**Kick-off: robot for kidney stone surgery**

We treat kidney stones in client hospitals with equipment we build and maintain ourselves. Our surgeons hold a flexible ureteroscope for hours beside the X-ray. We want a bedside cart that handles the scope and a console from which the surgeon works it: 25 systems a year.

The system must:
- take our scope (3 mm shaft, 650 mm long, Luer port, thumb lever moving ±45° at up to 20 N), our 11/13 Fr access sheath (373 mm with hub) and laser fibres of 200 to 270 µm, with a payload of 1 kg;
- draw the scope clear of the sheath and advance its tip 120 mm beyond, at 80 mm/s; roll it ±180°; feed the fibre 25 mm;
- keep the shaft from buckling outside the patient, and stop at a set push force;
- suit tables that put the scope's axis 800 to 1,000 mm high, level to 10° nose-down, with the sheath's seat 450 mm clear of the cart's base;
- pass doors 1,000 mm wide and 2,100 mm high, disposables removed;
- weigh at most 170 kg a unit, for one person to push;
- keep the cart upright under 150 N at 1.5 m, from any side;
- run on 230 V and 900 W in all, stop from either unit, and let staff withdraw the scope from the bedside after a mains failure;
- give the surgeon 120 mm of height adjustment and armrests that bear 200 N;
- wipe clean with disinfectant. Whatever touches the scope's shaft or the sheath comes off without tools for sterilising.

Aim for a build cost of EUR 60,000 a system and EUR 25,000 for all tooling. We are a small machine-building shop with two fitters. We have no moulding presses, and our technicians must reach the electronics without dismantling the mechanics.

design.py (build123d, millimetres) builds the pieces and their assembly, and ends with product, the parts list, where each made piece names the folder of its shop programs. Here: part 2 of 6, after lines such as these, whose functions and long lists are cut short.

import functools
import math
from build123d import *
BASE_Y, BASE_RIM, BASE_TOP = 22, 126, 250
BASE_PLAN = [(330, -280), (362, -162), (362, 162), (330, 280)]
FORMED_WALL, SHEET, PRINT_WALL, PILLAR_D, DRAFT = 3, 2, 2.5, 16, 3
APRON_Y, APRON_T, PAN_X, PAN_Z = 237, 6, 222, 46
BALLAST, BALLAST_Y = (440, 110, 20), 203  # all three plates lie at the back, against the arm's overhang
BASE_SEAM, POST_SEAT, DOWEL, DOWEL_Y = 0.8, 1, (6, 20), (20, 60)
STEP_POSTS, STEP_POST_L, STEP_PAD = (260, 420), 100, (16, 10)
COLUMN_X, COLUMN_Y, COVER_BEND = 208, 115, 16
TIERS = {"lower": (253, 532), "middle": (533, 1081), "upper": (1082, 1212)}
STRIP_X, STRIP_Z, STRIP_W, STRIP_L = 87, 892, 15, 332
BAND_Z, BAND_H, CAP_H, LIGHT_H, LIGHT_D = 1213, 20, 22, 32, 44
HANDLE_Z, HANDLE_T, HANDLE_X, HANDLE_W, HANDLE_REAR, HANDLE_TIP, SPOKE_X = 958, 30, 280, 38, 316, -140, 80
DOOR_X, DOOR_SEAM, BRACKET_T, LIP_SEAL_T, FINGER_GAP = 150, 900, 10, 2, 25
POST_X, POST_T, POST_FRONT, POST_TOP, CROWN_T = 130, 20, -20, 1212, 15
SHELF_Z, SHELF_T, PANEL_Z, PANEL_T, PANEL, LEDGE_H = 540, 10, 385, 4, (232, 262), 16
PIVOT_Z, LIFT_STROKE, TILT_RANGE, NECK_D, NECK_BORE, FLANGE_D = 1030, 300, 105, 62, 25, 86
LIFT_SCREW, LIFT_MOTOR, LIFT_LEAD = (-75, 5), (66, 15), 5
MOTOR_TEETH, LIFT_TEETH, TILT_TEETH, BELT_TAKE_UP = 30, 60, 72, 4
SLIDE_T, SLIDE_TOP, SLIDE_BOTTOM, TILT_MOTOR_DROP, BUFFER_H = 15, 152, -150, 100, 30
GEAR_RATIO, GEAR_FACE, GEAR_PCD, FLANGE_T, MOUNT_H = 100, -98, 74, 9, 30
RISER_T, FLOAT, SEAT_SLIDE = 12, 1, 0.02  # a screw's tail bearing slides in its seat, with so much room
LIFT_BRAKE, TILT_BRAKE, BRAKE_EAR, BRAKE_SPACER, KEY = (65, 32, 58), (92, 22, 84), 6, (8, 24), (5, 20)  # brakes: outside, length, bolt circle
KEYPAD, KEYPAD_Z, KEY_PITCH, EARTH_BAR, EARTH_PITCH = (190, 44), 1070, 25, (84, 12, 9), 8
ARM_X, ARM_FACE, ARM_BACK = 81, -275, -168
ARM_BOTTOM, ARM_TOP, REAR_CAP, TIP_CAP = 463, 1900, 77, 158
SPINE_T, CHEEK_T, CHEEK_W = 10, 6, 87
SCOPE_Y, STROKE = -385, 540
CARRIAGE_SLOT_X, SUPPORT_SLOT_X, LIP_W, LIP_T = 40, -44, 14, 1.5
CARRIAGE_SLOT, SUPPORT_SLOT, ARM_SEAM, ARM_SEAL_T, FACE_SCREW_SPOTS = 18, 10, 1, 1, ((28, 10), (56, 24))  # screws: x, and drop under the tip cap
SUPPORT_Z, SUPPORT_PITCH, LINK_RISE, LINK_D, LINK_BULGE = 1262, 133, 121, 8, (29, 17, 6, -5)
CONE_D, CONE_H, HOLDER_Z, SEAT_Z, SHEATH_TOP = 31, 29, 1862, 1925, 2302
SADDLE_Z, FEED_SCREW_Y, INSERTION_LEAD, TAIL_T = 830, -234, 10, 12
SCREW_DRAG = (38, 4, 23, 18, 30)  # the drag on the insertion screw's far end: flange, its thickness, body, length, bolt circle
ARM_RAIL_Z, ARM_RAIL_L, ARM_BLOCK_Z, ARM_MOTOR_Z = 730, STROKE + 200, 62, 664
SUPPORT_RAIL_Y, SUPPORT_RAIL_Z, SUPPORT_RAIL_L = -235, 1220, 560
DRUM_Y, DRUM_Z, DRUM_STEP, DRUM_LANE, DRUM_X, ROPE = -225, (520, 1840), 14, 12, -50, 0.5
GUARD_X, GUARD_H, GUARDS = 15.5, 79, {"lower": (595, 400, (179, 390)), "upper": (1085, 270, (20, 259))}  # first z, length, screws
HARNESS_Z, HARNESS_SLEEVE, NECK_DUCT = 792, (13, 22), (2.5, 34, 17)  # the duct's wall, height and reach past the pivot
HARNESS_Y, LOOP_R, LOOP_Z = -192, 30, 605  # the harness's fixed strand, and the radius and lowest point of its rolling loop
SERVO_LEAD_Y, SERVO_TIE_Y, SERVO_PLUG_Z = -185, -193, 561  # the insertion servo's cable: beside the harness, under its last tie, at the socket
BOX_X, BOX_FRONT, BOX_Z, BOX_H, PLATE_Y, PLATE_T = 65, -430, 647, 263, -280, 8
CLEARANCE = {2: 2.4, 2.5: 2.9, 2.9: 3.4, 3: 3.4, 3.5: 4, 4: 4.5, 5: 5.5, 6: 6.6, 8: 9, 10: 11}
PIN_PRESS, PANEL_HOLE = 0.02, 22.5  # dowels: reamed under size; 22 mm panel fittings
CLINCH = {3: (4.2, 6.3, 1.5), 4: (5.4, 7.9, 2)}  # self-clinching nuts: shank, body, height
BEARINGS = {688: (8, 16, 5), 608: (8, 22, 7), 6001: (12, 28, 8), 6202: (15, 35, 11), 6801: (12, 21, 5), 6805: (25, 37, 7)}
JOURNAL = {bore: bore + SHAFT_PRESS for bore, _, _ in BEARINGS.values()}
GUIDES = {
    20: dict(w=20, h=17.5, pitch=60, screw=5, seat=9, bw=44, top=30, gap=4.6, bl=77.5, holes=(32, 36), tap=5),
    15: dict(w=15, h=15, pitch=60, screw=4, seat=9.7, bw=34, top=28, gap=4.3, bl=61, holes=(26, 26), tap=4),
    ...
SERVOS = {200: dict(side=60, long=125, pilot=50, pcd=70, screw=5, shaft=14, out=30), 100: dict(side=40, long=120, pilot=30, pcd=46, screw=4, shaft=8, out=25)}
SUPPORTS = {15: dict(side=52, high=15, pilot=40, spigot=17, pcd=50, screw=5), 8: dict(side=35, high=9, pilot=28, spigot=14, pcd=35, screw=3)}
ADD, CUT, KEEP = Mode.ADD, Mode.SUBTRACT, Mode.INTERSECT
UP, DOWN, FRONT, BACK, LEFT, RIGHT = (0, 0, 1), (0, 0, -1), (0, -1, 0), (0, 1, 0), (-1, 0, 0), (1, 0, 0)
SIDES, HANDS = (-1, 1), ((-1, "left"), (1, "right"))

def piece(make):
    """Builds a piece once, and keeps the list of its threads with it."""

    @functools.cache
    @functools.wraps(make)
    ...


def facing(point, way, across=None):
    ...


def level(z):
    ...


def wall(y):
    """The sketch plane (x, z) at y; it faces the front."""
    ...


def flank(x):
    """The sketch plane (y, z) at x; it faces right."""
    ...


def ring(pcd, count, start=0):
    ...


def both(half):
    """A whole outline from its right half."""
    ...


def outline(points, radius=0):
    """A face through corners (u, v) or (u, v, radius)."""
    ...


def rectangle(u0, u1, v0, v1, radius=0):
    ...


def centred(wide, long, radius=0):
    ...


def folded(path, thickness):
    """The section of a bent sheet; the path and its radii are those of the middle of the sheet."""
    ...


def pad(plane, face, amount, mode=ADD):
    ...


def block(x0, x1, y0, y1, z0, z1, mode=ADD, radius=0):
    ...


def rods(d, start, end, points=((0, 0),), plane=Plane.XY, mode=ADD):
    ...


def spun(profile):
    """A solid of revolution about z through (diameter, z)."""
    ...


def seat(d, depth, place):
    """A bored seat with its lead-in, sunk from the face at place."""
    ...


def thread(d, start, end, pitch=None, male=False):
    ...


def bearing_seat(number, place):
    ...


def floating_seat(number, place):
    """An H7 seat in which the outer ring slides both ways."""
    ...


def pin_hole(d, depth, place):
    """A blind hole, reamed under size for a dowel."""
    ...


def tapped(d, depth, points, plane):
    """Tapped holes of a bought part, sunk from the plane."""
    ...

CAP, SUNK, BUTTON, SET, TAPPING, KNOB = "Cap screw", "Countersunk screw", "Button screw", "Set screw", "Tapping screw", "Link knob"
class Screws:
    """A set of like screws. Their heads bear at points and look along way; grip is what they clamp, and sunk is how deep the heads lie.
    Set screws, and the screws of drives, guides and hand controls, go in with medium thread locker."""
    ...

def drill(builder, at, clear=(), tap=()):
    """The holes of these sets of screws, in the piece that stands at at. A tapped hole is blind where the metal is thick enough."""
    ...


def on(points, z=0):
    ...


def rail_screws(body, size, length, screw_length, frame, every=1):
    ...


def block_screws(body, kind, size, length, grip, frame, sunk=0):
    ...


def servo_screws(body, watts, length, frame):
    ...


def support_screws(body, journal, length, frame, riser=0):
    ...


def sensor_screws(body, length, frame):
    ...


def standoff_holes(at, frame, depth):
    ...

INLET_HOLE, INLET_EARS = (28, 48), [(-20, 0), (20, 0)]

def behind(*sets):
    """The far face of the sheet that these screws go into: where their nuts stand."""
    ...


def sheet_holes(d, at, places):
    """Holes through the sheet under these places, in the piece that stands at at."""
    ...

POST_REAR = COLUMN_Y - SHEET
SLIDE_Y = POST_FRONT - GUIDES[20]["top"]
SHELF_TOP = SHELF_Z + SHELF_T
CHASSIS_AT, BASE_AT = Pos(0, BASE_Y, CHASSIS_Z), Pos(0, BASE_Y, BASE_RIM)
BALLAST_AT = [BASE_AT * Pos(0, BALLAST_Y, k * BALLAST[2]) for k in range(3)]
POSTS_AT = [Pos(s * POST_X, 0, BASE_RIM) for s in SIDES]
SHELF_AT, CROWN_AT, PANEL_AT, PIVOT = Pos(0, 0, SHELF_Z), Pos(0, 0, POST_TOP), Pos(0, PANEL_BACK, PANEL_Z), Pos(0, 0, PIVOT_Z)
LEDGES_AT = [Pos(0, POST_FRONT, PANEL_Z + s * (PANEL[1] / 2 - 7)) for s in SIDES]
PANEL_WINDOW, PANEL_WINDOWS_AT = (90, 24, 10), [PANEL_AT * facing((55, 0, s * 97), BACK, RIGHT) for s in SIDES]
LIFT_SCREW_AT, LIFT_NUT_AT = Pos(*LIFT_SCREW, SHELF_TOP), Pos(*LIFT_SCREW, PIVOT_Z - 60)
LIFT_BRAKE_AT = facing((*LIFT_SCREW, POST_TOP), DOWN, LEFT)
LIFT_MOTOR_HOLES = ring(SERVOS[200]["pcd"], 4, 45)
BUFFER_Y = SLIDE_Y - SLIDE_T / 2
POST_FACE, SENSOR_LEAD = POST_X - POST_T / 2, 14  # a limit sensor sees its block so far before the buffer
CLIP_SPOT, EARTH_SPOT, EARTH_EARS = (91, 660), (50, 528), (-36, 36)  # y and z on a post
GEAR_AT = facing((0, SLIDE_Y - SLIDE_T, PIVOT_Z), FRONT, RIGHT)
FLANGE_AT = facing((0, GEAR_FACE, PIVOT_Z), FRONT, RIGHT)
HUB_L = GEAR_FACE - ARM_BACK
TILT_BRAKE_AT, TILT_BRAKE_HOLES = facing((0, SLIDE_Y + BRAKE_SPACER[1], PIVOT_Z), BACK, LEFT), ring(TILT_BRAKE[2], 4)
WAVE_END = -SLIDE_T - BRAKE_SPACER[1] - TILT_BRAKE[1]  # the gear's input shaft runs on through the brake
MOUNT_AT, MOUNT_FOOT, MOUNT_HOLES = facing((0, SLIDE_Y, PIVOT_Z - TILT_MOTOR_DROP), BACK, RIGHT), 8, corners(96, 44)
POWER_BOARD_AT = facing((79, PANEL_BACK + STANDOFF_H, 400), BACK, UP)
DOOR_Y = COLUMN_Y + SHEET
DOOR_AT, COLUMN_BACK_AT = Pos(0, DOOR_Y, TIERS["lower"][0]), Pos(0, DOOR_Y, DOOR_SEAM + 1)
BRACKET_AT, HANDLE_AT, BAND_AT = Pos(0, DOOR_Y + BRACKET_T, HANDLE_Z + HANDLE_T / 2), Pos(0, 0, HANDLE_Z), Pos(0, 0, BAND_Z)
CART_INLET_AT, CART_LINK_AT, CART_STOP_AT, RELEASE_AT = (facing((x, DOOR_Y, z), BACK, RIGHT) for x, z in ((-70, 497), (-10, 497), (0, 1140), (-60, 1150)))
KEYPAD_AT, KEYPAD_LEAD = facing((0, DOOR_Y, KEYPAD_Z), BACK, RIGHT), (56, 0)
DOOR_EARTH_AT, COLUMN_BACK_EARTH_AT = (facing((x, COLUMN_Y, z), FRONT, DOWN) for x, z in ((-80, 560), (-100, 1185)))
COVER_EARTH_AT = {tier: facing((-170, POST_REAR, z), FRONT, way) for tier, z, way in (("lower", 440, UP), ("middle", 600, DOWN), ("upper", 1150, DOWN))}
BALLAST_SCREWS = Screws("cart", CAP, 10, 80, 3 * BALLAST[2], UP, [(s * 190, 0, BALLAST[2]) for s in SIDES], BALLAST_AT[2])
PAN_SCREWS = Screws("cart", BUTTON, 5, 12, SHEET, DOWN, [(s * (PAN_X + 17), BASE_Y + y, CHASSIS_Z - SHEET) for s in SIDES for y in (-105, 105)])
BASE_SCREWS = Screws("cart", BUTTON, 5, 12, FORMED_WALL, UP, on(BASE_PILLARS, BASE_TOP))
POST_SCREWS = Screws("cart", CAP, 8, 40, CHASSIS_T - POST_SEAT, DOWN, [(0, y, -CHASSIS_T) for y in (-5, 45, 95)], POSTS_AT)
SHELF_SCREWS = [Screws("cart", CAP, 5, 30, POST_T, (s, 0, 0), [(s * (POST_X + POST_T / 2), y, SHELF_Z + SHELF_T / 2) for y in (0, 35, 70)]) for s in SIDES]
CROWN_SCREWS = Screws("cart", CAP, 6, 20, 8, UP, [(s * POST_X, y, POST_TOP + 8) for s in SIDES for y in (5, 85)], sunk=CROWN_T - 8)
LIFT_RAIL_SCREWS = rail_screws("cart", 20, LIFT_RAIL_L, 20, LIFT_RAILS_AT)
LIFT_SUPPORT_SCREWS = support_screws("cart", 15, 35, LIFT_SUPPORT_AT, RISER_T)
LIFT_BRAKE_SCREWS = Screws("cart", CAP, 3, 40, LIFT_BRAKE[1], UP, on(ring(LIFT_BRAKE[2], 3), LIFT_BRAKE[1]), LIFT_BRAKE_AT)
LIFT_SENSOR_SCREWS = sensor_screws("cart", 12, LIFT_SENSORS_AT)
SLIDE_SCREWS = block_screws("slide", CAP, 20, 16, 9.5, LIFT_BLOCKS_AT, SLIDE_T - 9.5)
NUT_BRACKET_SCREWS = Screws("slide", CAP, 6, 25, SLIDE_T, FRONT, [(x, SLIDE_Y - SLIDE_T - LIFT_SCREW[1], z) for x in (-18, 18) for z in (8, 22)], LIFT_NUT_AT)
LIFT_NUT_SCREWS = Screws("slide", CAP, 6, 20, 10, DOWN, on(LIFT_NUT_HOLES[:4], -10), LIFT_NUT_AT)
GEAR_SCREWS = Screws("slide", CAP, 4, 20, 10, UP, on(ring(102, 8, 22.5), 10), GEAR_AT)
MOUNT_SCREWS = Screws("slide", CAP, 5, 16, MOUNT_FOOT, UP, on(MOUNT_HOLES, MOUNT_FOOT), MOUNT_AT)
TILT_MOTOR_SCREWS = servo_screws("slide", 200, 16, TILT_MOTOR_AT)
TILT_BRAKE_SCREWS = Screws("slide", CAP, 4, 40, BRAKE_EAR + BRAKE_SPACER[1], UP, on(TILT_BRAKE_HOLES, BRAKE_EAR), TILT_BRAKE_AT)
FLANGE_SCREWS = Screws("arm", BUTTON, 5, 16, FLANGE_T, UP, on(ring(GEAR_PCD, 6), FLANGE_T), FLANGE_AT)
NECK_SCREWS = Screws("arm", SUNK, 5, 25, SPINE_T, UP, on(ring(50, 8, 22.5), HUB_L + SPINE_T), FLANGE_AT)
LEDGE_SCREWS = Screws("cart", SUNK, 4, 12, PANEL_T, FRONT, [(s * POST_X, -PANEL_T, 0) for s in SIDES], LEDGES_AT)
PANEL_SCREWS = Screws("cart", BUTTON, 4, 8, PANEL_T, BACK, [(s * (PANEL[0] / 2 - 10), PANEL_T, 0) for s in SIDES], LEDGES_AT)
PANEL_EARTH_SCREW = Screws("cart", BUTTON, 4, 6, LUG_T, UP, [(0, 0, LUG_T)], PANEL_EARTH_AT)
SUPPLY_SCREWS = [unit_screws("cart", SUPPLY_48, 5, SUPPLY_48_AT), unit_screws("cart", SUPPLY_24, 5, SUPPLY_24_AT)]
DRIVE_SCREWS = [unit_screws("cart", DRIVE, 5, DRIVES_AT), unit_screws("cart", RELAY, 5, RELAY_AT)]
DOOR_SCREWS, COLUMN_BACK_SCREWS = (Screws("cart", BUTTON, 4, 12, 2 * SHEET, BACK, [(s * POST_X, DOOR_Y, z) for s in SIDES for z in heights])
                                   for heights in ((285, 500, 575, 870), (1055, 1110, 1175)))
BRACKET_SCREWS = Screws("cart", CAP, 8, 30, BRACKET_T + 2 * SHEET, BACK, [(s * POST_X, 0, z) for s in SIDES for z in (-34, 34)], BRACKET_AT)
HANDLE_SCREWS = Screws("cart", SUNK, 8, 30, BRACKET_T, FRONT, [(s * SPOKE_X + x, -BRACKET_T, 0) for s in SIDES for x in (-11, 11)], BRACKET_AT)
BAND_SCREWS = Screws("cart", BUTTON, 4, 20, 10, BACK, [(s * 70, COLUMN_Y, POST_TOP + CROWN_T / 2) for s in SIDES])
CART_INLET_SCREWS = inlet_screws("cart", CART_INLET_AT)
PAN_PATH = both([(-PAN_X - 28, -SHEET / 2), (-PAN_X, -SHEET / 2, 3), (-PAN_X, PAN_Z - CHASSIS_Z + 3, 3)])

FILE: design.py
@piece
def make_belly_pan():
    half = APRON_Y - APRON_T - 8
    with BuildPart() as pan:
        pad(wall(half), folded(PAN_PATH, SHEET), 2 * half)
        drill(pan, CHASSIS_AT, [PAN_SCREWS])
    return pan.part


@piece
def make_ballast():
    with BuildPart() as ballast:
        with BuildSketch():
            RectangleRounded(*BALLAST[:2], 10)
            with Locations(*[(s * STEP_POSTS[0] / 2, STEP_POSTS[1] / 2 - BALLAST_Y) for s in SIDES]):
                Circle(PILLAR_D / 2 + 3, mode=CUT)
        extrude(amount=BALLAST[2])
        drill(ballast, BALLAST_AT[0], [BALLAST_SCREWS])
    return ballast.part


@piece
def make_pillar(length):
    """Carries a base cover; tapped M5 at both ends."""
    with BuildPart() as pillar:
        rods(PILLAR_D, 0, length)
        for z, way in ((0, DOWN), (length, UP)):
            add(facing((0, 0, z), way) * spun([(0, 0), (5, 0), (5, -14), (4.2, -14), (4.2, -17), (0, -18.26)]), mode=CUT)
            thread(5, (0, 0, z), (0, 0, z - 14 * way[2]))
    return pillar.part


def base_form(inset=0, past=0):
    """The cart's base cover as a solid: a drafted skirt under facets that rise to the column."""
    high, (front_x, front_y), (side_x, side_y) = BASE_TOP - BASE_RIM, *BASE_PLAN[:2]
    facets = [((0, front_y, 0), (0, -106, 20)), ((0, -140, high), (0, -18, 120)), ((side_x, 0, 0), (62, 0, 6)), ((215, 0, high), (62, 0, 141)),
              ((front_x, front_y, 0), (side_y - front_y, front_x - side_x, 12))]
    with BuildPart() as form:
        block(-400, 400, -350, 350, -past, high - inset)
        for point, normal in dict.fromkeys(((i * p[0], j * p[1], p[2]), (i * n[0], j * n[1], n[2])) for p, n in facets for i in SIDES for j in SIDES):
            split(bisect_by=Plane(point, z_dir=normal).offset(-inset), keep=Keep.BOTTOM)
        fillet([e for e in form.edges() if e.center().Z > 1], 10 - inset)
    return form.part


BASE_WINDOWS = [(level(BASE_TOP - BASE_RIM), rectangle(-165, 165, -95 - BASE_Y, POST_REAR + 1 - BASE_Y, 10), 10)]


def windows(cuts):
    for plane, face, depth in cuts:
        pad(plane.offset(-depth), face, 2 * depth, CUT)


def base_half(side):
    """What is kept of the formed shell: the two halves meet in a seam on the cart's middle."""
    block(*sorted((side * BASE_SEAM / 2, side * 400)), -350, 350, 0, BASE_TOP, KEEP)


@piece
def make_base_cover(side):
    with BuildPart() as cover:
        add(base_form())
        add(base_form(FORMED_WALL, 1), mode=CUT)
        base_half(side)
        windows(BASE_WINDOWS)
        drill(cover, BASE_AT, [BASE_SCREWS])
    return cover.part


@piece
def make_post():
    with BuildPart() as post:
        with BuildSketch(flank(-POST_T / 2)):
            add(rectangle(POST_FRONT, POST_REAR, -POST_SEAT, POST_TOP - BASE_RIM))
            for z0, z1 in ((50, 200), (230, 380), (460, 620), (650, 800), (830, 1030)):
                add(rectangle(POST_FRONT + 30, POST_REAR - 30, z0, z1, 20), mode=CUT)
        extrude(amount=POST_T)
        tapped(4, POST_T, [(y, z - BASE_RIM) for y, z in (CLIP_SPOT, *[(EARTH_SPOT[0] + ear, EARTH_SPOT[1]) for ear in EARTH_EARS])], flank(POST_T / 2))
        for y, z, way in zip(DOWEL_Y, (-POST_SEAT, POST_TOP - BASE_RIM), (DOWN, UP)):
            pin_hole(DOWEL[0], DOWEL[1] / 2 + 2, facing((0, y, z), way))
        drill(post, POSTS_AT[1], SHELF_SCREWS, [POST_SCREWS, CROWN_SCREWS, LIFT_RAIL_SCREWS, LEDGE_SCREWS, DOOR_SCREWS, COLUMN_BACK_SCREWS, BRACKET_SCREWS, LIFT_SENSOR_SCREWS])
    return post.part


@piece
def make_shelf():
    """The lift motor slides in its slots to tension the belt."""
    with BuildPart() as shelf:
        with BuildSketch():
            add(outline(both([(40, -75, 10), (POST_FACE, POST_FRONT - 15, 10), (POST_FACE, POST_REAR - 27)])))
            add(rectangle(-35, 15, -30, 65, 12), mode=CUT)
            with Locations(LIFT_MOTOR):
                SlotCenterToCenter(BELT_TAKE_UP, SERVOS[200]["pilot"] + 0.2, mode=CUT)
                with Locations(*LIFT_MOTOR_HOLES):
                    SlotCenterToCenter(BELT_TAKE_UP, CLEARANCE[5], mode=CUT)
        extrude(amount=SHELF_T)
        seat(SUPPORTS[15]["pilot"], SHELF_T, Pos(*LIFT_SCREW, SHELF_T))
        tapped(6, SHELF_T, [(0, BUFFER_Y)], level(SHELF_T))
        drill(shelf, SHELF_AT, tap=[*SHELF_SCREWS, LIFT_SUPPORT_SCREWS])
    return shelf.part


@piece
def make_crown_plate():
    with BuildPart() as crown:
        with BuildSketch():
            RectangleRounded(2 * COLUMN_X - 21, 2 * COLUMN_Y - 20, 12)
            add(rectangle(-35, 105, -30, 75, 15), mode=CUT)
            for s in SIDES:
                add(rectangle(*sorted((s * 150, s * 182)), -85, 85, 12), mode=CUT)
            add(rectangle(25, 120, -90, -50, 12), mode=CUT)
        extrude(amount=CROWN_T)
        floating_seat(6202, facing((*LIFT_SCREW, 0), DOWN))
        rods(DOWEL[0], 0, CROWN_T, [(s * POST_X, DOWEL_Y[1]) for s in SIDES], mode=CUT)
        rods(30, 0, CROWN_T, [LIFT_SCREW], mode=CUT)
        tapped(6, CROWN_T, [(0, BUFFER_Y)], level(CROWN_T))
        drill(crown, CROWN_AT, [CROWN_SCREWS], [BAND_SCREWS, LIFT_BRAKE_SCREWS])
    return crown.part


@piece
def make_lift_screw():
    top, shoulder, nut = POST_TOP - SHELF_TOP, RISER_T + SUPPORTS[15]["high"], RISER_T - SUPPORTS[15]["spigot"]
    hub, end = top - LIFT_BRAKE[1], top + FLOAT + BEARINGS[6202][2]
    with BuildPart() as screw:
        add(spun([(0, -31), (11, -31), (12, -30.5), (12, -12), (15, -12), (15, nut), (JOURNAL[15], nut + 1), (JOURNAL[15], shoulder), (20, shoulder), (20, hub - 1), (18, hub), (14.98, hub),
                  (14.98, top), (JOURNAL[15], top + FLOAT), (JOURNAL[15], end - 0.5), (14, end), (0, end)]))
        block(-8, -5.5, -8, 8, -31, -14, CUT)
        pad(flank(-8), Pos(0, top - LIFT_BRAKE[1] / 2) * key_outline(), 3.5, CUT)
        thread(15, (0, 0, nut), (0, 0, -12), 1, male=True)
    return screw.part


def key_outline():
    return centred(*KEY, KEY[0] / 2 - 0.01)


@piece
def make_key():
    """DIN 6885 A, as it lies in a shaft of 15."""
    with BuildPart() as key:
        pad(flank(4.5), key_outline(), KEY[0])
    return key.part


@piece
def make_riser():
    """Lifts the lift screw's bearing unit, so that its spigot and nut stay above the pulley."""
    s = SUPPORTS[15]
    with BuildPart() as riser:
        block(-s["side"] / 2, s["side"] / 2, -s["side"] / 2, s["side"] / 2, 0, RISER_T, radius=4)
        rods(s["pilot"] + 0.4, 0, RISER_T, mode=CUT)
        drill(riser, LIFT_SCREW_AT, [LIFT_SUPPORT_SCREWS])
    return riser.part


@piece
def make_lift_brake():
    """Hangs under the crown. It holds the screw itself, and its encoder shows a slipping belt."""
    outside, length, _ = LIFT_BRAKE
    with BuildPart() as brake:
        add(spun([(24.2, 0), (outside, 0), (outside, length - 1), (outside - 2, length), (24.2, length)]))
        block(-7, 7, outside / 2 - 2, outside / 2 + 8, 10, 24, radius=1)
        drill(brake, LIFT_BRAKE_AT, [LIFT_BRAKE_SCREWS])
    return brake.part


@piece
def make_lift_brake_hub():
    """Keyed, between the screw's shoulder and the bearing's inner ring."""
    with BuildPart() as hub:
        add(spun([(15.02, -FLOAT), (20.5, -FLOAT), (24, 1), (24, LIFT_BRAKE[1]), (16, LIFT_BRAKE[1]), (15.02, LIFT_BRAKE[1] - 0.5)]))
        block(0, 9.8, -KEY[0] / 2 - 0.02, KEY[0] / 2 + 0.02, 2, LIFT_BRAKE[1], CUT)
    return hub.part


@piece
def make_tilt_brake():
    """Stands on spacers behind the pulley. It holds the gear's input itself, and its encoder shows a slipping belt."""
    outside, length, _ = TILT_BRAKE
    with BuildPart() as brake:
        add(spun([(48.2, 0), (outside, 0), (outside, BRAKE_EAR), (outside - 17, BRAKE_EAR), (outside - 17, length), (48.2, length)]))
        block(14, 28, -26, -14, length, length + 8, radius=1)
        rods(48.2, 0, length + 8, mode=CUT)
        rods(CLEARANCE[4], 0, BRAKE_EAR, TILT_BRAKE_HOLES, mode=CUT)
    return brake.part


@piece
def make_tilt_brake_hub():
    """Its bore has a flat, which lies on that of the gear's input shaft."""
    with BuildPart() as hub:
        with BuildSketch():
            Circle(24)
            Circle(19.02, mode=CUT)
            add(rectangle(-6, 6, 18.52, 21))
        extrude(amount=TILT_BRAKE[1])
    return hub.part


@piece
def make_earth_bar():
    """A row of spring clamps, which open downward."""
    long, wide, high = EARTH_BAR
    with BuildPart() as bar:
        block(-long / 2, long / 2, -wide / 2, wide / 2, 0, 3, radius=2)
        block(-3.75 * EARTH_PITCH, 3.75 * EARTH_PITCH, -wide / 2, wide / 2, 3, high)
        rods(3, 0, wide / 2, [((k - 3) * EARTH_PITCH, high / 2) for k in range(7)], wall(0), CUT)
        rods(CLEARANCE[4], 0, 3, [(x, 0) for x in EARTH_EARS], mode=CUT)
    return bar.part


@piece
def make_keypad():
    """Lift, tilt and insertion, each both ways, and an enabling key that is held with them."""
    with BuildPart() as keypad:
        pad(level(0), centred(*KEYPAD, 6), 2)
        rods(18, 2, 3, [((k - 3) * KEY_PITCH, 0) for k in range(7)])
        rods(11.4, -8, 0, [KEYPAD_LEAD])
    return keypad.part


@piece
def make_lift_slide():
    half = POST_X + GUIDES[20]["bw"] / 2 + 3
    with BuildPart() as slide:
        with BuildSketch(wall(SLIDE_Y)):
            add(outline(both([(half, SLIDE_BOTTOM, 10), (half, 75, 10), (50, 75, 20), (22, SLIDE_TOP, 8)])))
            add(rectangle(58, 98, -125, 45, 15), mode=CUT)
        extrude(amount=SLIDE_T)
        seat(60, SLIDE_T, PIVOT.inverse() * GEAR_AT)
        drill(slide, PIVOT, [SLIDE_SCREWS, NUT_BRACKET_SCREWS], [GEAR_SCREWS, MOUNT_SCREWS, TILT_BRAKE_SCREWS])
    return slide.part


@piece
def make_nut_bracket():
    with BuildPart() as bracket:
        with BuildSketch():
            add(outline(both([(29, SLIDE_Y - LIFT_SCREW[1]), (29, 27, 10)])))
        extrude(amount=30)
        seat(36, 30, facing((0, 0, 0), DOWN))
        drill(bracket, LIFT_NUT_AT, tap=[NUT_BRACKET_SCREWS, LIFT_NUT_SCREWS])
    return bracket.part


@piece
def make_motor_mount():
    """Slides on its slotted feet to tension the tilt belt."""
    high = MOUNT_H + 2
    with BuildPart() as mount:
        with BuildSketch():
            RectangleRounded(110, 64, 4)
            with Locations(*MOUNT_HOLES):
                SlotCenterToCenter(BELT_TAKE_UP, CLEARANCE[5], 90, mode=CUT)
        extrude(amount=MOUNT_FOOT)
        block(-41, 41, -32, 32, MOUNT_FOOT, high)
        block(-30, 30, -32, 32, 0, high - 9, CUT)
        seat(SERVOS[200]["pilot"], 9, Pos(0, 0, high))
        drill(mount, MOUNT_AT, tap=[TILT_MOTOR_SCREWS])
    return mount.part


@piece
def make_gear_case():
    """Size 25 hollow strain wave gear: its case holds the crossed-roller bearing and the lip seal."""
    with BuildPart() as case:
        add(spun([(38.4, -4), (59.97, -4), (59.97, 0), (110, 0), (110, 10), (92, 10), (92, 29), (86.2, 29), (86.2, 20), (38.4, 20)]))
        drill(case, GEAR_AT, [GEAR_SCREWS])
    return case.part


@piece
def make_gear_output():
    """Its guard tube keeps the cables off the spinning wave generator."""
    face = SLIDE_Y - SLIDE_T - GEAR_FACE
    with BuildPart() as output:
        add(spun([(38.4, 20.1), (86, 20.1), (86, face), (38.4, face), (38.4, face - 3.3), (NECK_BORE, face - 3.3), (NECK_BORE, WAVE_END - 2), (27, WAVE_END - 2), (27, 28.4), (38.4, 28.4)]))
        tapped(5, 9, ring(GEAR_PCD, 6), level(face))
    return output.part


@piece
def make_wave_generator():
    with BuildPart() as hollow:
        add(spun([(29, WAVE_END), (37, WAVE_END), (38, WAVE_END + 0.5), (38, 28), (29, 28)]))
        block(-10, 10, 18.5, 20, WAVE_END, -17, CUT)
    return hollow.part


HUB_PROFILE = [(NECK_BORE, -3), (37.3, -3), (38.3, -2.5), (38.3, 0), (FLANGE_D - 1, 0), (FLANGE_D, 0.5), (FLANGE_D, FLANGE_T - 0.5), (FLANGE_D - 1, FLANGE_T), (NECK_D, FLANGE_T),
               (NECK_D, HUB_L - 0.5), (NECK_D - 1, HUB_L), (35.96, HUB_L), (35.96, HUB_L + 4.5), (35, HUB_L + 5), (NECK_BORE, HUB_L + 5)]


@piece
def make_tilt_hub():
    with BuildPart() as hub:
        add(spun(HUB_PROFILE))
        drill(hub, FLANGE_AT, [FLANGE_SCREWS], [NECK_SCREWS])
    return hub.part


@piece
def make_panel_ledge():
    with BuildPart() as ledge:
        pad(wall(0), centred(2 * POST_X + POST_T, LEDGE_H, 3), PANEL_T)
        drill(ledge, LEDGES_AT[0], [LEDGE_SCREWS], [PANEL_SCREWS])
    return ledge.part


@piece
def make_electronics_panel():
    """Comes out through the door, between the posts, with all that it carries."""
    with BuildPart() as panel:
        pad(wall(0), centred(*PANEL, 4), PANEL_T)
        for window in PANEL_WINDOWS_AT:
            pad(Plane(PANEL_AT.inverse() * window), centred(*PANEL_WINDOW), -PANEL_T, CUT)
        standoff_holes(PANEL_AT, POWER_BOARD_AT, PANEL_T)
        drill(panel, PANEL_AT, [PANEL_SCREWS], [*SUPPLY_SCREWS, *DRIVE_SCREWS, PANEL_EARTH_SCREW])
    return panel.part


COLUMN_PATH = [(-POST_X + 12, COLUMN_Y - SHEET / 2), *[(i * (COLUMN_X - SHEET / 2), j * (COLUMN_Y - SHEET / 2), COVER_BEND + SHEET / 2) for i, j in ((-1, 1), (-1, -1), (1, -1), (1, 1))],
               (POST_X - 12, COLUMN_Y - SHEET / 2)]


@piece
def make_column_cover(tier):
    bottom, top = TIERS[tier]
    with BuildPart() as cover:
        pad(level(0), folded(COLUMN_PATH, SHEET), top - bottom)
        if tier == "middle":
            with BuildSketch(wall(SHEET - COLUMN_Y)):
                with Locations((0, PIVOT_Z - (LIFT_STROKE + FINGER_GAP) / 2 - bottom)):
                    SlotCenterToCenter(LIFT_STROKE + FINGER_GAP, NECK_D + 4, 90)
                with Locations((0, PIVOT_Z - bottom)):
                    Circle(FLANGE_D / 2 + 1)  # lets the tilt hub's flange in
                with Locations(*[(s * STRIP_X, STRIP_Z - bottom) for s in SIDES]):
                    SlotOverall(STRIP_L + 0.6, STRIP_W + 0.6, 90)
            extrude(amount=SHEET, mode=CUT)
        sheet_holes(4, Pos(0, 0, bottom), [COVER_EARTH_AT[tier]])
        drill(cover, Pos(0, 0, bottom), [DOOR_SCREWS, COLUMN_BACK_SCREWS, BRACKET_SCREWS])
    return cover.part


@piece
def make_column_door():
    """Opens on the electronics, the battery and the lift drive"""
    with BuildPart() as door:
        with BuildSketch(wall(0)):
            add(rectangle(-DOOR_X, DOOR_X, 0, DOOR_SEAM - DOOR_AT.position.Z, 6))
            for z in (60, 145, 560):
                with Locations((0, z)), GridLocations(16, 1, 12, 1):
                    SlotOverall(70, 4, 90, mode=CUT)
            with Locations((CART_INLET_AT.position.X, CART_INLET_AT.position.Z - DOOR_AT.position.Z)):
                RectangleRounded(*INLET_HOLE, 2, mode=CUT)
        extrude(amount=SHEET)
        sheet_holes(PANEL_HOLE, DOOR_AT, [CART_LINK_AT])
        sheet_holes(CLINCH[3][0], DOOR_AT, behind(CART_INLET_SCREWS))
        sheet_holes(4, DOOR_AT, [DOOR_EARTH_AT])
        drill(door, DOOR_AT, [DOOR_SCREWS])
    return door.part


@piece
def make_column_back():
    with BuildPart() as back:
        pad(wall(0), rectangle(-DOOR_X, DOOR_X, 0, TIERS["upper"][1] - COLUMN_BACK_AT.position.Z, 6), SHEET)
        sheet_holes(PANEL_HOLE, COLUMN_BACK_AT, [CART_STOP_AT, RELEASE_AT])
        sheet_holes(12, COLUMN_BACK_AT, [KEYPAD_AT * Pos(*KEYPAD_LEAD)])
        sheet_holes(4, COLUMN_BACK_AT, [COLUMN_BACK_EARTH_AT])
        drill(back, COLUMN_BACK_AT, [COLUMN_BACK_SCREWS, BRACKET_SCREWS])
    return back.part


@piece
def make_light_strip():
    with BuildPart() as strip:
        with BuildSketch():
            SlotOverall(STRIP_L + 12, STRIP_W + 12, 90)
        extrude(amount=-3)
        with BuildSketch():
            SlotOverall(STRIP_L, STRIP_W, 90)
        extrude(amount=3)
    return strip.part


@piece
def make_led_bar():
    with BuildPart() as bar:
        block(-5, 5, -160, 160, -2, 0)
    return bar.part


@piece
def make_slot_seal():
    """Half of the lift slot's seal, drawn parted round the neck"""
    with BuildPart() as lip:
        block(0.2, FLANGE_D / 2 + 6, -LIFT_STROKE - FINGER_GAP - 42, FLANGE_D / 2 + 6, -LIP_SEAL_T, 0)
        rods(NECK_D + 0.4, -LIP_SEAL_T, 0, mode=CUT)
    return lip.part


@piece
def make_top_band():
    with BuildPart() as band:
        with BuildSketch():
            RectangleRounded(2 * COLUMN_X, 2 * COLUMN_Y, COVER_BEND + SHEET)
        extrude(amount=BAND_H)
        block(10 - COLUMN_X, COLUMN_X - 10, 9.8 - COLUMN_Y, COLUMN_Y - 10, 0, POST_TOP + CROWN_T - BAND_Z, CUT, 10)
        rods(9, 0, BAND_H, [(165, -83)], mode=CUT)
        drill(band, BAND_AT, [BAND_SCREWS])
    return band.part


@piece
def make_top_cap():
    with BuildPart() as cap:
        with BuildSketch():
            add(outline(both([(COLUMN_X - 1, LIGHT_D + 1 - COLUMN_Y, 11), (COLUMN_X - 1, COLUMN_Y - 1, 17)])))
        extrude(amount=CAP_H)
        fillet(cap.edges().group_by(Axis.Z)[-1], 10)
        block(14 - COLUMN_X, COLUMN_X - 14, LIGHT_D + 14 - COLUMN_Y, COLUMN_Y - 14, 0, CAP_H - 6, CUT, 12)
    return cap.part


@piece
def make_top_light():
    with BuildPart() as light:
        with BuildSketch():
            add(outline(both([(COLUMN_X, -COLUMN_Y, 18), (COLUMN_X, LIGHT_D - COLUMN_Y, 12)])))
        extrude(amount=LIGHT_H)
        fillet(light.edges().group_by(Axis.Z)[-1], 10)
        block(-185, 185, 9 - COLUMN_Y, LIGHT_D - 7 - COLUMN_Y, 0, 20, CUT, 9)
    return light.part


@piece
def make_handle_bracket():
    with BuildPart() as bracket:
        with BuildSketch(wall(0)):
            RectangleRounded(374, 100, 12)
        extrude(amount=BRACKET_T)
        drill(bracket, BRACKET_AT, [BRACKET_SCREWS, HANDLE_SCREWS])
    return bracket.part


@piece
def make_push_handle():
    root, inner_x, inner_y = DOOR_Y + BRACKET_T, HANDLE_X - HANDLE_W, HANDLE_REAR - HANDLE_W
    with BuildPart() as handle:
        with BuildSketch():
            add(outline(both([(SPOKE_X - 30, inner_y, 20), (SPOKE_X - 30, root, 9), (SPOKE_X + 30, root, 9), (SPOKE_X + 30, inner_y, 20), (inner_x, inner_y, 34), (inner_x, -60, 100),
                              (inner_x - 12, HANDLE_TIP, 16), (HANDLE_X - 10, HANDLE_TIP, 18), (HANDLE_X, -60, 138), (HANDLE_X, HANDLE_REAR, 72)])))
        extrude(amount=HANDLE_T)
        fillet(handle.edges().group_by(Axis.Z)[-1] + handle.edges().group_by(Axis.Z)[0], 8)
        drill(handle, HANDLE_AT, tap=[HANDLE_SCREWS])
    return handle.part


# ================================================================ arm
SPINE_FACE, CHEEK_X = ARM_BACK - SPINE_T, ARM_X - SHEET - CHEEK_T
SPINE_Z, SPINE_L = ARM_BOTTOM + 4, ARM_TOP - ARM_BOTTOM - 8
COVER_Z, COVER_L = ARM_BOTTOM + REAR_CAP + 1, ARM_TOP - ARM_BOTTOM - REAR_CAP - TIP_CAP - 2
SPINE_AT, ARM_COVER_AT, REAR_CAP_AT, TIP_CAP_AT = Pos(0, ARM_BACK, SPINE_Z), Pos(0, 0, COVER_Z), Pos(0, 0, ARM_BOTTOM), Pos(0, 0, ARM_TOP - TIP_CAP)
CHEEKS_AT = [Pos(s * CHEEK_X, ARM_BACK, SPINE_Z) for s in SIDES]
CAP_X, CAP_FACE = ARM_X + 2, ARM_FACE - 2
ARM_RAIL_AT = facing((CARRIAGE_SLOT_X, SPINE_FACE, ARM_RAIL_Z), FRONT, RIGHT)
ARM_BLOCKS_AT = [facing((CARRIAGE_SLOT_X, SPINE_FACE, SADDLE_Z + s * ARM_BLOCK_Z), FRONT, RIGHT) for s in SIDES]
STAND_OFF = SPINE_FACE - FEED_SCREW_Y
MOTOR_STAND_AT, THRUST_STAND_AT, TAIL_STAND_AT = (Pos(CARRIAGE_SLOT_X, FEED_SCREW_Y, z) for z in (ARM_MOTOR_Z, ARM_RAIL_Z - 12, ARM_RAIL_Z + ARM_RAIL_L + 2))
ARM_MOTOR_AT = MOTOR_STAND_AT * Rot(0, 0, 90)
ARM_SCREW_AT = THRUST_STAND_AT * Pos(0, 0, 10)
TAIL_BEARING_AT = TAIL_STAND_AT * Pos(0, 0, FLOAT)
ARM_SCREW_L = TAIL_BEARING_AT.position.Z - ARM_SCREW_AT.position.Z
SCREW_DRAG_AT = TAIL_STAND_AT * Pos(0, 0, TAIL_T)
# The rail is pushed against three dowels, which stay under its blocks.
RAIL_DOWEL = (4, 8)
RAIL_DOWELS_AT = [ARM_RAIL_AT * Pos(GUIDES[15]["w"] / 2 + RAIL_DOWEL[0] / 2, y, 3 - RAIL_DOWEL[1]) for y in (40, ARM_RAIL_L / 2, ARM_RAIL_L - 40)]
COUPLING_AT = MOTOR_STAND_AT * Pos(0, 0, 14)
DRIVE_END, DRIVE_FLAT = 6, 2.5  # the screw's drive end for an FK8 unit, over which the M8 x 1 lock nut passes
SADDLE_AT = Pos(CARRIAGE_SLOT_X, FEED_SCREW_Y, SADDLE_Z)
ARM_NUT_AT, ARM_NUT_HOLES, LUG_AT = SADDLE_AT * Pos(0, 0, -30), ((-16.5, 0), (16.5, 0)), SADDLE_AT * Pos(0, 0, 30)
ARM_BUFFER_H = SADDLE_Z - ARM_BLOCK_Z - GUIDES[15]["bl"] / 2 - ARM_SCREW_AT.position.Z

ARM_BUFFERS_AT = [ARM_SCREW_AT * Pos(-12.5, 36), TAIL_STAND_AT * facing((-12.5, 36, 0), DOWN)]
ARM_SENSOR_OUT = ARM_BLOCK_Z + GUIDES[15]["bl"] / 2 - SENSOR_LEAD
ARM_SENSORS_AT = [facing((CARRIAGE_SLOT_X + 26, SPINE_FACE, z), FRONT, DOWN) for z in (SADDLE_Z - ARM_SENSOR_OUT, SADDLE_Z + ARM_SENSOR_OUT + STROKE)]
GUARDS_AT = {name: Pos(GUARD_X, SPINE_FACE, z) for name, (z, _, _) in GUARDS.items()}
NECK_DUCT_AT = Pos(0, SPINE_FACE, PIVOT_Z)
LOOP_Y = HARNESS_Y - 2 * LOOP_R - 1  # the harness's moving strand
DRUMS_AT = [facing((-CHEEK_X, DRUM_Y, z), RIGHT, BACK) for z in DRUM_Z]
DRUM_L = DRUM_X + 4.5 * DRUM_LANE + 3 + CHEEK_X
DRUM_STANDS_AT = [drum * Pos(0, 0, DRUM_L) for drum in DRUMS_AT]
DRUM_BEARINGS_AT = [drum * Pos(0, 0, z) for drum in DRUMS_AT for z in (-BEARINGS[688][2], DRUM_L)]
ROPES = [(DRUM_X + k * DRUM_LANE, (k + 1) * DRUM_STEP / 2) for k in range(5)]  # lane and pitch radius
SUPPORT_RAIL_AT = facing((-CHEEK_X, SUPPORT_RAIL_Y, SUPPORT_RAIL_Z), RIGHT, BACK)
SLIDERS_AT = [Pos(0, 0, SUPPORT_Z + k * SUPPORT_PITCH) for k in range(4)]
SUPPORT_BLOCKS_AT = [slider * facing((-CHEEK_X, SUPPORT_RAIL_Y, -10), RIGHT, BACK) for slider in SLIDERS_AT]
# A hollow screw on each support, and on the carriage's lug, tensions its rope and sets its place.
ADJUSTERS_AT = [Pos(x, DRUM_Y - r, z) for (x, r), z in zip(ROPES, [*[slider.position.Z + 6 for slider in SLIDERS_AT[::-1]], LUG_AT.position.Z + 8])]
FERRULE_HOLE, FERRULE_OFF = 1.2, 5  # a rope's lower strand runs up through a hole in front of its adjuster, and its ferrule sits on top
ANCHOR_AT, TONGUE_END = Pos(0, 0, HOLDER_Z), ARM_FACE - 12
LINKS_AT = [Pos(0, SCOPE_Y) * place for place in (*SLIDERS_AT, ANCHOR_AT)]
SHEATH_AT = Pos(0, SCOPE_Y, SEAT_Z + 4)
# Lip strips: x of the slot, half the gap, y of the face, first z, length.
LIPS = {"carriage": (CARRIAGE_SLOT_X, CARRIAGE_SLOT / 2 - 1, ARM_FACE, 622, 968), "support": (SUPPORT_SLOT_X, 3.5, ARM_FACE, 1235, 440), "cap": (SUPPORT_SLOT_X, 3.5, CAP_FACE, 1752, 130)}
LIPS_AT = {name: [facing((x + s * (gap + LIP_W / 2), y, z), FRONT, RIGHT) for s in SIDES] for name, (x, gap, y, z, _) in LIPS.items()}
# Soft lips behind the slots: width, first and last z, and what parts them (z, length, width).
SLOT_FROM, SLOT_TO, SLEEVE_Z = SADDLE_Z - 63, sum(LIPS["carriage"][3:]) - 12, HARNESS_Z - 4
ARM_SEALS = {"carriage": (16, SLOT_FROM - 4, SLOT_TO + 2, ((SADDLE_Z, 60, 8), (SLEEVE_Z, *HARNESS_SLEEVE[::-1]))),
             "support": (12, SUPPORT_Z - 16, COVER_Z + COVER_L, tuple((at.position.Z, 8, 6) for at in SLIDERS_AT)), "cap": (12, ARM_TOP - TIP_CAP, HOLDER_Z + 9, ((HOLDER_Z, 8, 6),))}
ARM_SEALS_AT = {name: [facing((LIPS[name][0], ARM_FACE + SHEET, z), FRONT, RIGHT), facing((LIPS[name][0], ARM_FACE + SHEET + ARM_SEAL_T, z), BACK, LEFT)] for name, (_, z, _, _) in ARM_SEALS.items()}

CHEEK_SCREWS = [Screws("arm", SUNK, 4, 16, CHEEK_T, (s, 0, 0), [(s * (CHEEK_X + CHEEK_T), ARM_BACK - SPINE_T / 2, SPINE_Z + 100 + 204 * k) for k in range(7)]) for s in SIDES]
ARM_RAIL_SCREWS = rail_screws("arm", 15, ARM_RAIL_L, 16, ARM_RAIL_AT)
STAND_SCREWS = Screws("arm", SUNK, 4, 20, SPINE_T, BACK, [(s * 12, STAND_OFF + SPINE_T, 5) for s in SIDES], [MOTOR_STAND_AT, THRUST_STAND_AT, TAIL_STAND_AT])
DRUM_STAND_SCREWS = Screws("arm", SUNK, 4, 20, SPINE_T, RIGHT, [(ARM_BACK - DRUM_Y, s * 10, 5) for s in SIDES], DRUM_STANDS_AT)
ARM_MOTOR_SCREWS = servo_screws("arm", 100, 16, ARM_MOTOR_AT)
ARM_SUPPORT_SCREWS = support_screws("arm", 8, 16, ARM_SCREW_AT)
SCREW_DRAG_SCREWS = Screws("arm", CAP, 3, 10, SCREW_DRAG[1], UP, on(ring(SCREW_DRAG[4], 3), SCREW_DRAG[1]), SCREW_DRAG_AT)
COUPLING_SCREWS = Screws("insertion screw", SET, 4, 5, 0, BACK, [(0, 8.5, 5), (0, DRIVE_FLAT + 5, 21)], COUPLING_AT, sunk=3)
SADDLE_SCREWS = block_screws("carriage", CAP, 15, 12, 7, ARM_BLOCKS_AT)
ARM_NUT_SCREWS = Screws("carriage", CAP, 4, 16, 8, DOWN, on(ARM_NUT_HOLES, -8), ARM_NUT_AT)
LUG_SCREWS = Screws("carriage", CAP, 3, 10, 4, UP, [(-16, y, 4) for y in (-10, 10)], LUG_AT)
ARM_SENSOR_SCREWS = sensor_screws("arm", 12, ARM_SENSORS_AT)
SUPPORT_RAIL_SCREWS = rail_screws("arm", 9, SUPPORT_RAIL_L, 8, SUPPORT_RAIL_AT, 3)
SLIDER_SCREWS = [block_screws(f"support {k + 1}", CAP, 9, 8, 5, SUPPORT_BLOCKS_AT[k]) for k in range(4)]
ANCHOR_SCREWS = Screws("arm", SUNK, 3, 12, CHEEK_T, LEFT, [(-CHEEK_X - CHEEK_T, y, HOLDER_Z) for y in (-249, -240)])
ARM_COVER_SCREWS = [Screws("arm", BUTTON, 3, 8, SHEET, (s, 0, 0), [(s * ARM_X, -210, z) for z in (580, 805, 1119, 1360, 1597, 1715)]) for s in SIDES]
CAP_SCREWS = [[Screws("arm", BUTTON, 3, 10, CAP_X - CHEEK_X - CHEEK_T, (s, 0, 0), [(s * CAP_X, y, z) for y in (-213, -191)]) for s in SIDES] for z in (ARM_BOTTOM + 12, ARM_TOP - 14)]
LIP_SCREWS = {name: Screws("arm", *((TAPPING, 2.9, 9.5) if name == "cap" else (BUTTON, 3, 5)), LIP_T, UP, [(0, y, LIP_T) for y in (6, LIPS[name][4] - 6)], LIPS_AT[name]) for name in LIPS}
LIP_NUTS_AT = behind(LIP_SCREWS["carriage"], LIP_SCREWS["support"])
GUARD_SCREWS = {name: Screws("arm", BUTTON, 3, 6, SHEET, FRONT, [(-13, -SHEET, z) for z in GUARDS[name][2]], place) for name, place in GUARDS_AT.items()}
NECK_DUCT_SCREWS = Screws("arm", BUTTON, 3, 8, 3, FRONT, [(7, -3, z) for z in (37, 47)], NECK_DUCT_AT)
FACE_SCREWS = Screws("arm", TAPPING, 2.9, 9.5, SHEET, FRONT, [(x, ARM_FACE, COVER_Z + COVER_L - drop) for x, drop in FACE_SCREW_SPOTS])
# Links and sheath holder come off by hand, to be sterilised.
LINK_SCREWS = [Screws(body, KNOB, 3, 10, 4, FRONT, [(SUPPORT_SLOT_X, TONGUE_END - 4, 0)], place)
               for body, place in zip(("support 1", "support 2", "support 3", "support 4", "arm"), (*SLIDERS_AT, ANCHOR_AT))]
SHEATH_INSERT_AT, SHEATH_KNOB_AT = (SHEATH_AT * facing((x, 0, 21), RIGHT) for x in (20, 25))
BLADE_SCREWS = Screws("carriage", SUNK, 4, 20, PLATE_T, FRONT, [(CARRIAGE_SLOT_X, PLATE_Y - PLATE_T, SADDLE_Z + z) for z in (-22.5, -7.5, 7.5, 22.5)])


@piece
def make_spine():
    with BuildPart() as spine:
        with BuildSketch(wall(0)):
            add(rectangle(-CHEEK_X, CHEEK_X, 0, SPINE_L))
        extrude(amount=SPINE_T)
        for z0, z1 in ((100, 300), (315, 510), (646, 870), (885, 1100), (1115, 1330)):
            pad(wall(6 - SPINE_T), rectangle(-55, 18, z0, z1, 12), 6, CUT)
        seat(36, SPINE_T, facing((0, 0, PIVOT_Z - SPINE_Z), BACK))
        for dowel in RAIL_DOWELS_AT:
            rods(RAIL_DOWEL[0] - PIN_PRESS, -SPINE_T, SPINE_T, plane=Plane(SPINE_AT.inverse() * dowel), mode=CUT)
        drill(spine, SPINE_AT, [NECK_SCREWS, STAND_SCREWS, DRUM_STAND_SCREWS], [*CHEEK_SCREWS, ARM_RAIL_SCREWS, ARM_SENSOR_SCREWS, *GUARD_SCREWS.values(), NECK_DUCT_SCREWS])
    return spine.part


GUARD_PATH = [(-20, -SHEET / 2), (0, -SHEET / 2, 3), (0, -GUARD_H)]


@piece
def make_harness_guard(name):
    """Both strands of the harness's rolling loop lie on the guards, clear of the ball screw; ties through the lower one's slots hold the fixed end and the servo's cable."""
    length = GUARDS[name][1]
    with BuildPart() as guard:
        pad(level(0), folded(GUARD_PATH, SHEET), length)
        if name == "lower":
            for y, half, z in ((HARNESS_Y, 4, length - 25), (SERVO_TIE_Y, 5, 10)):
                for s in SIDES:
                    pad(flank(-SHEET), Pos(y - SPINE_FACE + s * half, z) * centred(3, 8, 1), 2 * SHEET, CUT)
        drill(guard, GUARDS_AT[name], [GUARD_SCREWS[name]])
    return guard.part


@piece
def make_neck_duct():
    """Shuts the cables off from the ropes where they leave the pivot, and bridges the gap between the guards."""
    thick, high, reach = NECK_DUCT
    low, top = sum(GUARDS["lower"][:2]) + 1 - PIVOT_Z, GUARDS["upper"][0] - 1 - PIVOT_Z
    side = GUARD_X + SHEET / 2
    with BuildPart() as duct:
        pad(wall(0), rectangle(0, side, low, reach), high)
        pad(wall(0), rectangle(thick, side - thick, low, reach - thick), high - thick, CUT)
        fillet(duct.edges().filter_by(Axis.Z).filter_by(lambda e: e.center().Y > -0.1 and abs(e.center().X - thick) < 0.1), thick - 0.5)
        block(side - thick, side, -GUARD_H, 0, low, top)
        block(0, side, -3, 0, reach, top)
        drill(duct, NECK_DUCT_AT, [NECK_DUCT_SCREWS])
    return duct.part


@piece
def make_arm_cheek(side):
    with BuildPart() as cheek:
        with BuildSketch(flank(min(0, side * CHEEK_T))):
            add(outline([(0, 0), (-CHEEK_W, 0, 4), (-CHEEK_W, SPINE_L, 4), (0, SPINE_L)]))
            for z0, z1 in ((135, 320), (360, 630), *(((675, 870), (915, 1110), (1270, 1390)) if side > 0 else ())):
                add(rectangle(-68, -22, z0, z1, 15), mode=CUT)
        extrude(amount=CHEEK_T)
        if side < 0:
            for z in DRUM_Z:
                bearing_seat(688, facing((0, DRUM_Y - ARM_BACK, z - SPINE_Z), RIGHT))
            rods(13, -CHEEK_T, 0, [(DRUM_Y - ARM_BACK, z - SPINE_Z) for z in DRUM_Z], flank(0), CUT)
        drill(cheek, CHEEKS_AT[side > 0], [*CHEEK_SCREWS, ANCHOR_SCREWS], [*ARM_COVER_SCREWS, *CAP_SCREWS[0], *CAP_SCREWS[1], SUPPORT_RAIL_SCREWS])
    return cheek.part


@piece
def make_screw_stand(which):
    """Carries the insertion motor, the screw's thrust bearing or its tail bearing."""
    with BuildPart() as stand:
        with BuildSketch():
            add(outline(both([(22, -22, 4), (22, STAND_OFF)])))
        extrude(amount=TAIL_T if which == "tail" else 10)
        if which == "motor":
            seat(SERVOS[100]["pilot"], 10, facing((0, 0, 0), DOWN))
            drill(stand, MOTOR_STAND_AT, tap=[STAND_SCREWS, ARM_MOTOR_SCREWS])
        elif which == "thrust":
            seat(SUPPORTS[8]["pilot"], 10, Pos(0, 0, 10))
            drill(stand, THRUST_STAND_AT, tap=[STAND_SCREWS, ARM_SUPPORT_SCREWS])
        else:
            floating_seat(608, facing((0, 0, 0), DOWN))
            rods(18, 0, TAIL_T, mode=CUT)
            drill(stand, TAIL_STAND_AT, tap=[STAND_SCREWS, SCREW_DRAG_SCREWS])
    return stand.part


@piece
def make_insertion_screw():
    nut, shoulder = -SUPPORTS[8]["spigot"], SUPPORTS[8]["high"]
    end = SCREW_DRAG_AT.position.Z + SCREW_DRAG[3] - ARM_SCREW_AT.position.Z
    with BuildPart() as screw:
        add(spun([(0, -36), (DRIVE_END - 1, -36), (DRIVE_END, -35.5), (DRIVE_END, -23), (8, -23), (8, nut), (JOURNAL[8], nut + 1), (JOURNAL[8], shoulder), (12, shoulder),
                  (12, ARM_SCREW_L - 1), (10.5, ARM_SCREW_L), (JOURNAL[8], ARM_SCREW_L), (JOURNAL[8], ARM_SCREW_L + 6.5), (7, ARM_SCREW_L + 7),
                  (DRIVE_END, ARM_SCREW_L + 7), (DRIVE_END, end - 0.5), (DRIVE_END - 1, end), (0, end)]))
        block(-5, 5, DRIVE_FLAT, 5, -36, -24, CUT)
        thread(8, (0, 0, nut), (0, 0, -23), 1, male=True)
    return screw.part


@piece
def make_screw_drag():
    """Keeps the carriage from sliding down a tilted arm while its brake is lifted."""
    flange, thick, body, length, _ = SCREW_DRAG
    with BuildPart() as drag:
        add(spun([(14.2, 0), (flange, 0), (flange, thick), (body, thick), (body, length), (14.2, length)]))
        drill(drag, SCREW_DRAG_AT, [SCREW_DRAG_SCREWS])
    return drag.part


@piece
def make_drag_hub():
    """Bonded on the screw's end."""
    with BuildPart() as hub:
        add(spun([(DRIVE_END + 0.04, 0), (14, 0), (14, SCREW_DRAG[3]), (DRIVE_END + 0.04, SCREW_DRAG[3])]))
    return hub.part


@piece
def make_coupling():
    with BuildPart() as coupling:
        add(spun([(8, 0), (19, 0), (19, 9), (16, 9), (16, 17), (19, 17), (19, 26), (DRIVE_END, 26), (DRIVE_END, 17), (8, 17)]))
        drill(coupling, COUPLING_AT, tap=[COUPLING_SCREWS])
    return coupling.part


@piece
def make_saddle():
    foot = STAND_OFF - GUIDES[15]["top"]
    with BuildPart() as saddle:
        pad(wall(foot), rectangle(-22, 22, -82, 82, 3), 7)
        pad(wall(foot), rectangle(-22, 22, -30, 30), foot + 18)
        pad(wall(0), rectangle(-4, 4, -30, 30), FEED_SCREW_Y - PLATE_Y)
        seat(24, 60, facing((0, 0, -30), DOWN))
        drill(saddle, SADDLE_AT, [SADDLE_SCREWS], [ARM_NUT_SCREWS, LUG_SCREWS, BLADE_SCREWS])
    return saddle.part


@piece
def make_rope_lug():
    """Reaches over the harness guards' edge to the rope."""
    x, y = ROPES[4][0] - CARRIAGE_SLOT_X, DRUM_Y - ROPES[4][1] - FEED_SCREW_Y
    with BuildPart() as lug:
        with BuildSketch():
            add(outline([(-10, 16), (-22, 16), (-22, y - 1), (x + 9, y - 1), (x + 5, y + 6), (x - 5, y + 6), (x - 5, y - 9), (-10, y - 9)], 3))
        extrude(amount=4)
        tapped(3, 4, [(x, y)], level(4))
        rods(FERRULE_HOLE, 0, 4, [(x, y - FERRULE_OFF)], mode=CUT)
        drill(lug, LUG_AT, [LUG_SCREWS])
    return lug.part


def drum_profile():
    """Five rope lanes in the ratio 1:2:3:4:5, each behind a rim, between two journals."""
    profile, width = [(0, -5), (7, -5), (JOURNAL[8], -4.5), (JOURNAL[8], 0), (10.5, 0), (10.5, 1)], BEARINGS[688][2]
    for k, (x, r) in enumerate(ROPES):
        z = x + CHEEK_X - DRUM_LANE / 2
        profile += [(2 * r + 2, z if k else 1), (2 * r + 2, z + 2), (2 * r - ROPE, z + 2), (2 * r - ROPE, z + DRUM_LANE - (2 if k == 4 else 0))]
    return profile + [(2 * r + 2, DRUM_L - 5), (2 * r + 2, DRUM_L - 2), (10.5, DRUM_L - 2), (10.5, DRUM_L), (JOURNAL[8], DRUM_L), (JOURNAL[8], DRUM_L + width - 0.5), (7, DRUM_L + width), (0, DRUM_L + width)]


@piece
def make_drum():
    """Each lane has a pocket for the ferrule of either rope end."""
    with BuildPart() as drum:
        add(spun(drum_profile()))
        for x, r in ROPES:
            for way in (FRONT, BACK):
                add(facing((0, way[1] * r, x + CHEEK_X), way) * spun([(0, 0), (2, 0), (2, -3.5), (0, -4.1)]), mode=CUT)
    return drum.part


@piece
def make_rope_adjuster():
    with BuildPart() as adjuster:
        with BuildSketch():
            RegularPolygon(2.5, 6, major_radius=False)
        extrude(amount=2)
        rods(3, -8, 0)
        rods(1, -8, 2, mode=CUT)
        thread(3, (0, 0, 0), (0, 0, -8), male=True)
    return adjuster.part


@piece
def make_drum_stand():
    with BuildPart() as stand:
        with BuildSketch():
            add(outline([(SPINE_FACE - DRUM_Y, -16), (SPINE_FACE - DRUM_Y, 16), (-14, 16, 12), (-14, -16, 12)]))
        extrude(amount=10)
        bearing_seat(688, facing((0, 0, 0), DOWN))
        rods(13, 0, 10, mode=CUT)
        drill(stand, DRUM_STANDS_AT[0], tap=[DRUM_STAND_SCREWS])
    return stand.part


def tongue():
    return [(SUPPORT_SLOT_X + 3, -262, 3.5), (SUPPORT_SLOT_X + 3, TONGUE_END), (SUPPORT_SLOT_X - 3, TONGUE_END), (SUPPORT_SLOT_X - 3, -262, 3.5)]


@piece
def make_support_slider():
    """Its own rope ends in an adjuster and a ferrule in one of the four pairs of holes; the other ropes pass through theirs."""
    foot = GUIDES[9]["top"] - CHEEK_X
    with BuildPart() as slider:
        with BuildSketch(level(-4)):
            add(outline([(foot, SUPPORT_RAIL_Y + 11), (-44, SUPPORT_RAIL_Y + 11, 3), (-8, -249, 3), (-8, -262, 3), *tongue(), (foot, -262, 3)]))
        extrude(amount=8)
        block(foot, foot + 5, SUPPORT_RAIL_Y - 11, SUPPORT_RAIL_Y + 11, -16, -4)
        tapped(3, 8, [(x, DRUM_Y - r) for x, r in ROPES[:4]], level(4))
        rods(FERRULE_HOLE, -4, 4, [(x, DRUM_Y - r - FERRULE_OFF) for x, r in ROPES[:4]], mode=CUT)
        drill(slider, SLIDERS_AT[0], [SLIDER_SCREWS[0]], [LINK_SCREWS[0]])
    return slider.part


@piece
def make_holder_anchor():
    with BuildPart() as anchor:
        with BuildSketch(level(-4)):
            add(outline([(-CHEEK_X, -235), (-58, -235, 3), (-34, -252, 3), (-34, -262, 3), *tongue(), (-66, -262, 3), (-CHEEK_X, -254)]))
        extrude(amount=8)
        drill(anchor, ANCHOR_AT, tap=[ANCHOR_SCREWS, LINK_SCREWS[4]])
    return anchor.part


ARM_PATH = [(SHEET / 2 - ARM_X, ARM_BACK), *[(s * (ARM_X - SHEET / 2), ARM_FACE + SHEET / 2, COVER_BEND + SHEET / 2) for s in SIDES], (ARM_X - SHEET / 2, ARM_BACK)]


@piece
def make_arm_cover():
    """A seam runs on from the carriage's slot to the tip cap, whose tab takes a screw on each side of it."""
    edge = CARRIAGE_SLOT_X + CARRIAGE_SLOT / 2
    with BuildPart() as cover:
        pad(level(0), folded(ARM_PATH, SHEET), COVER_L)
        for x, wide, z0, z1 in ((CARRIAGE_SLOT_X, CARRIAGE_SLOT, SLOT_FROM, SLOT_TO), (SUPPORT_SLOT_X, SUPPORT_SLOT, SUPPORT_Z - 12, ARM_TOP)):
            pad(wall(ARM_FACE + SHEET), rectangle(x - wide / 2, x + wide / 2, z0 - COVER_Z, z1 - COVER_Z, 3), SHEET, CUT)
        pad(wall(ARM_FACE + SHEET), rectangle(edge - 4 - ARM_SEAM, edge - 4, SLOT_TO - 5 - COVER_Z, COVER_L), SHEET, CUT)
        sheet_holes(CLINCH[3][0], ARM_COVER_AT, LIP_NUTS_AT)
        drill(cover, ARM_COVER_AT, [*ARM_COVER_SCREWS, FACE_SCREWS])
    return cover.part


@piece
def make_arm_seal(name):
    """Half of a slot's seal, drawn parted round what passes through it."""
    wide, first, last, parted = ARM_SEALS[name]
    with BuildPart() as lip:
        block(0.1, wide, 0, last - first, -ARM_SEAL_T, 0)
        for z, long, across in parted:
            block(0, across / 2 + 0.2, z - first - long / 2 - 0.3, z - first + long / 2 + 0.3, -ARM_SEAL_T, 0, CUT)
        rods(8.4, -ARM_SEAL_T, 0, [(LIPS[name][1] + LIP_W / 2, place.position.Z - first) for place in LIP_SCREWS[name].places[:2]], mode=CUT)
    return lip.part
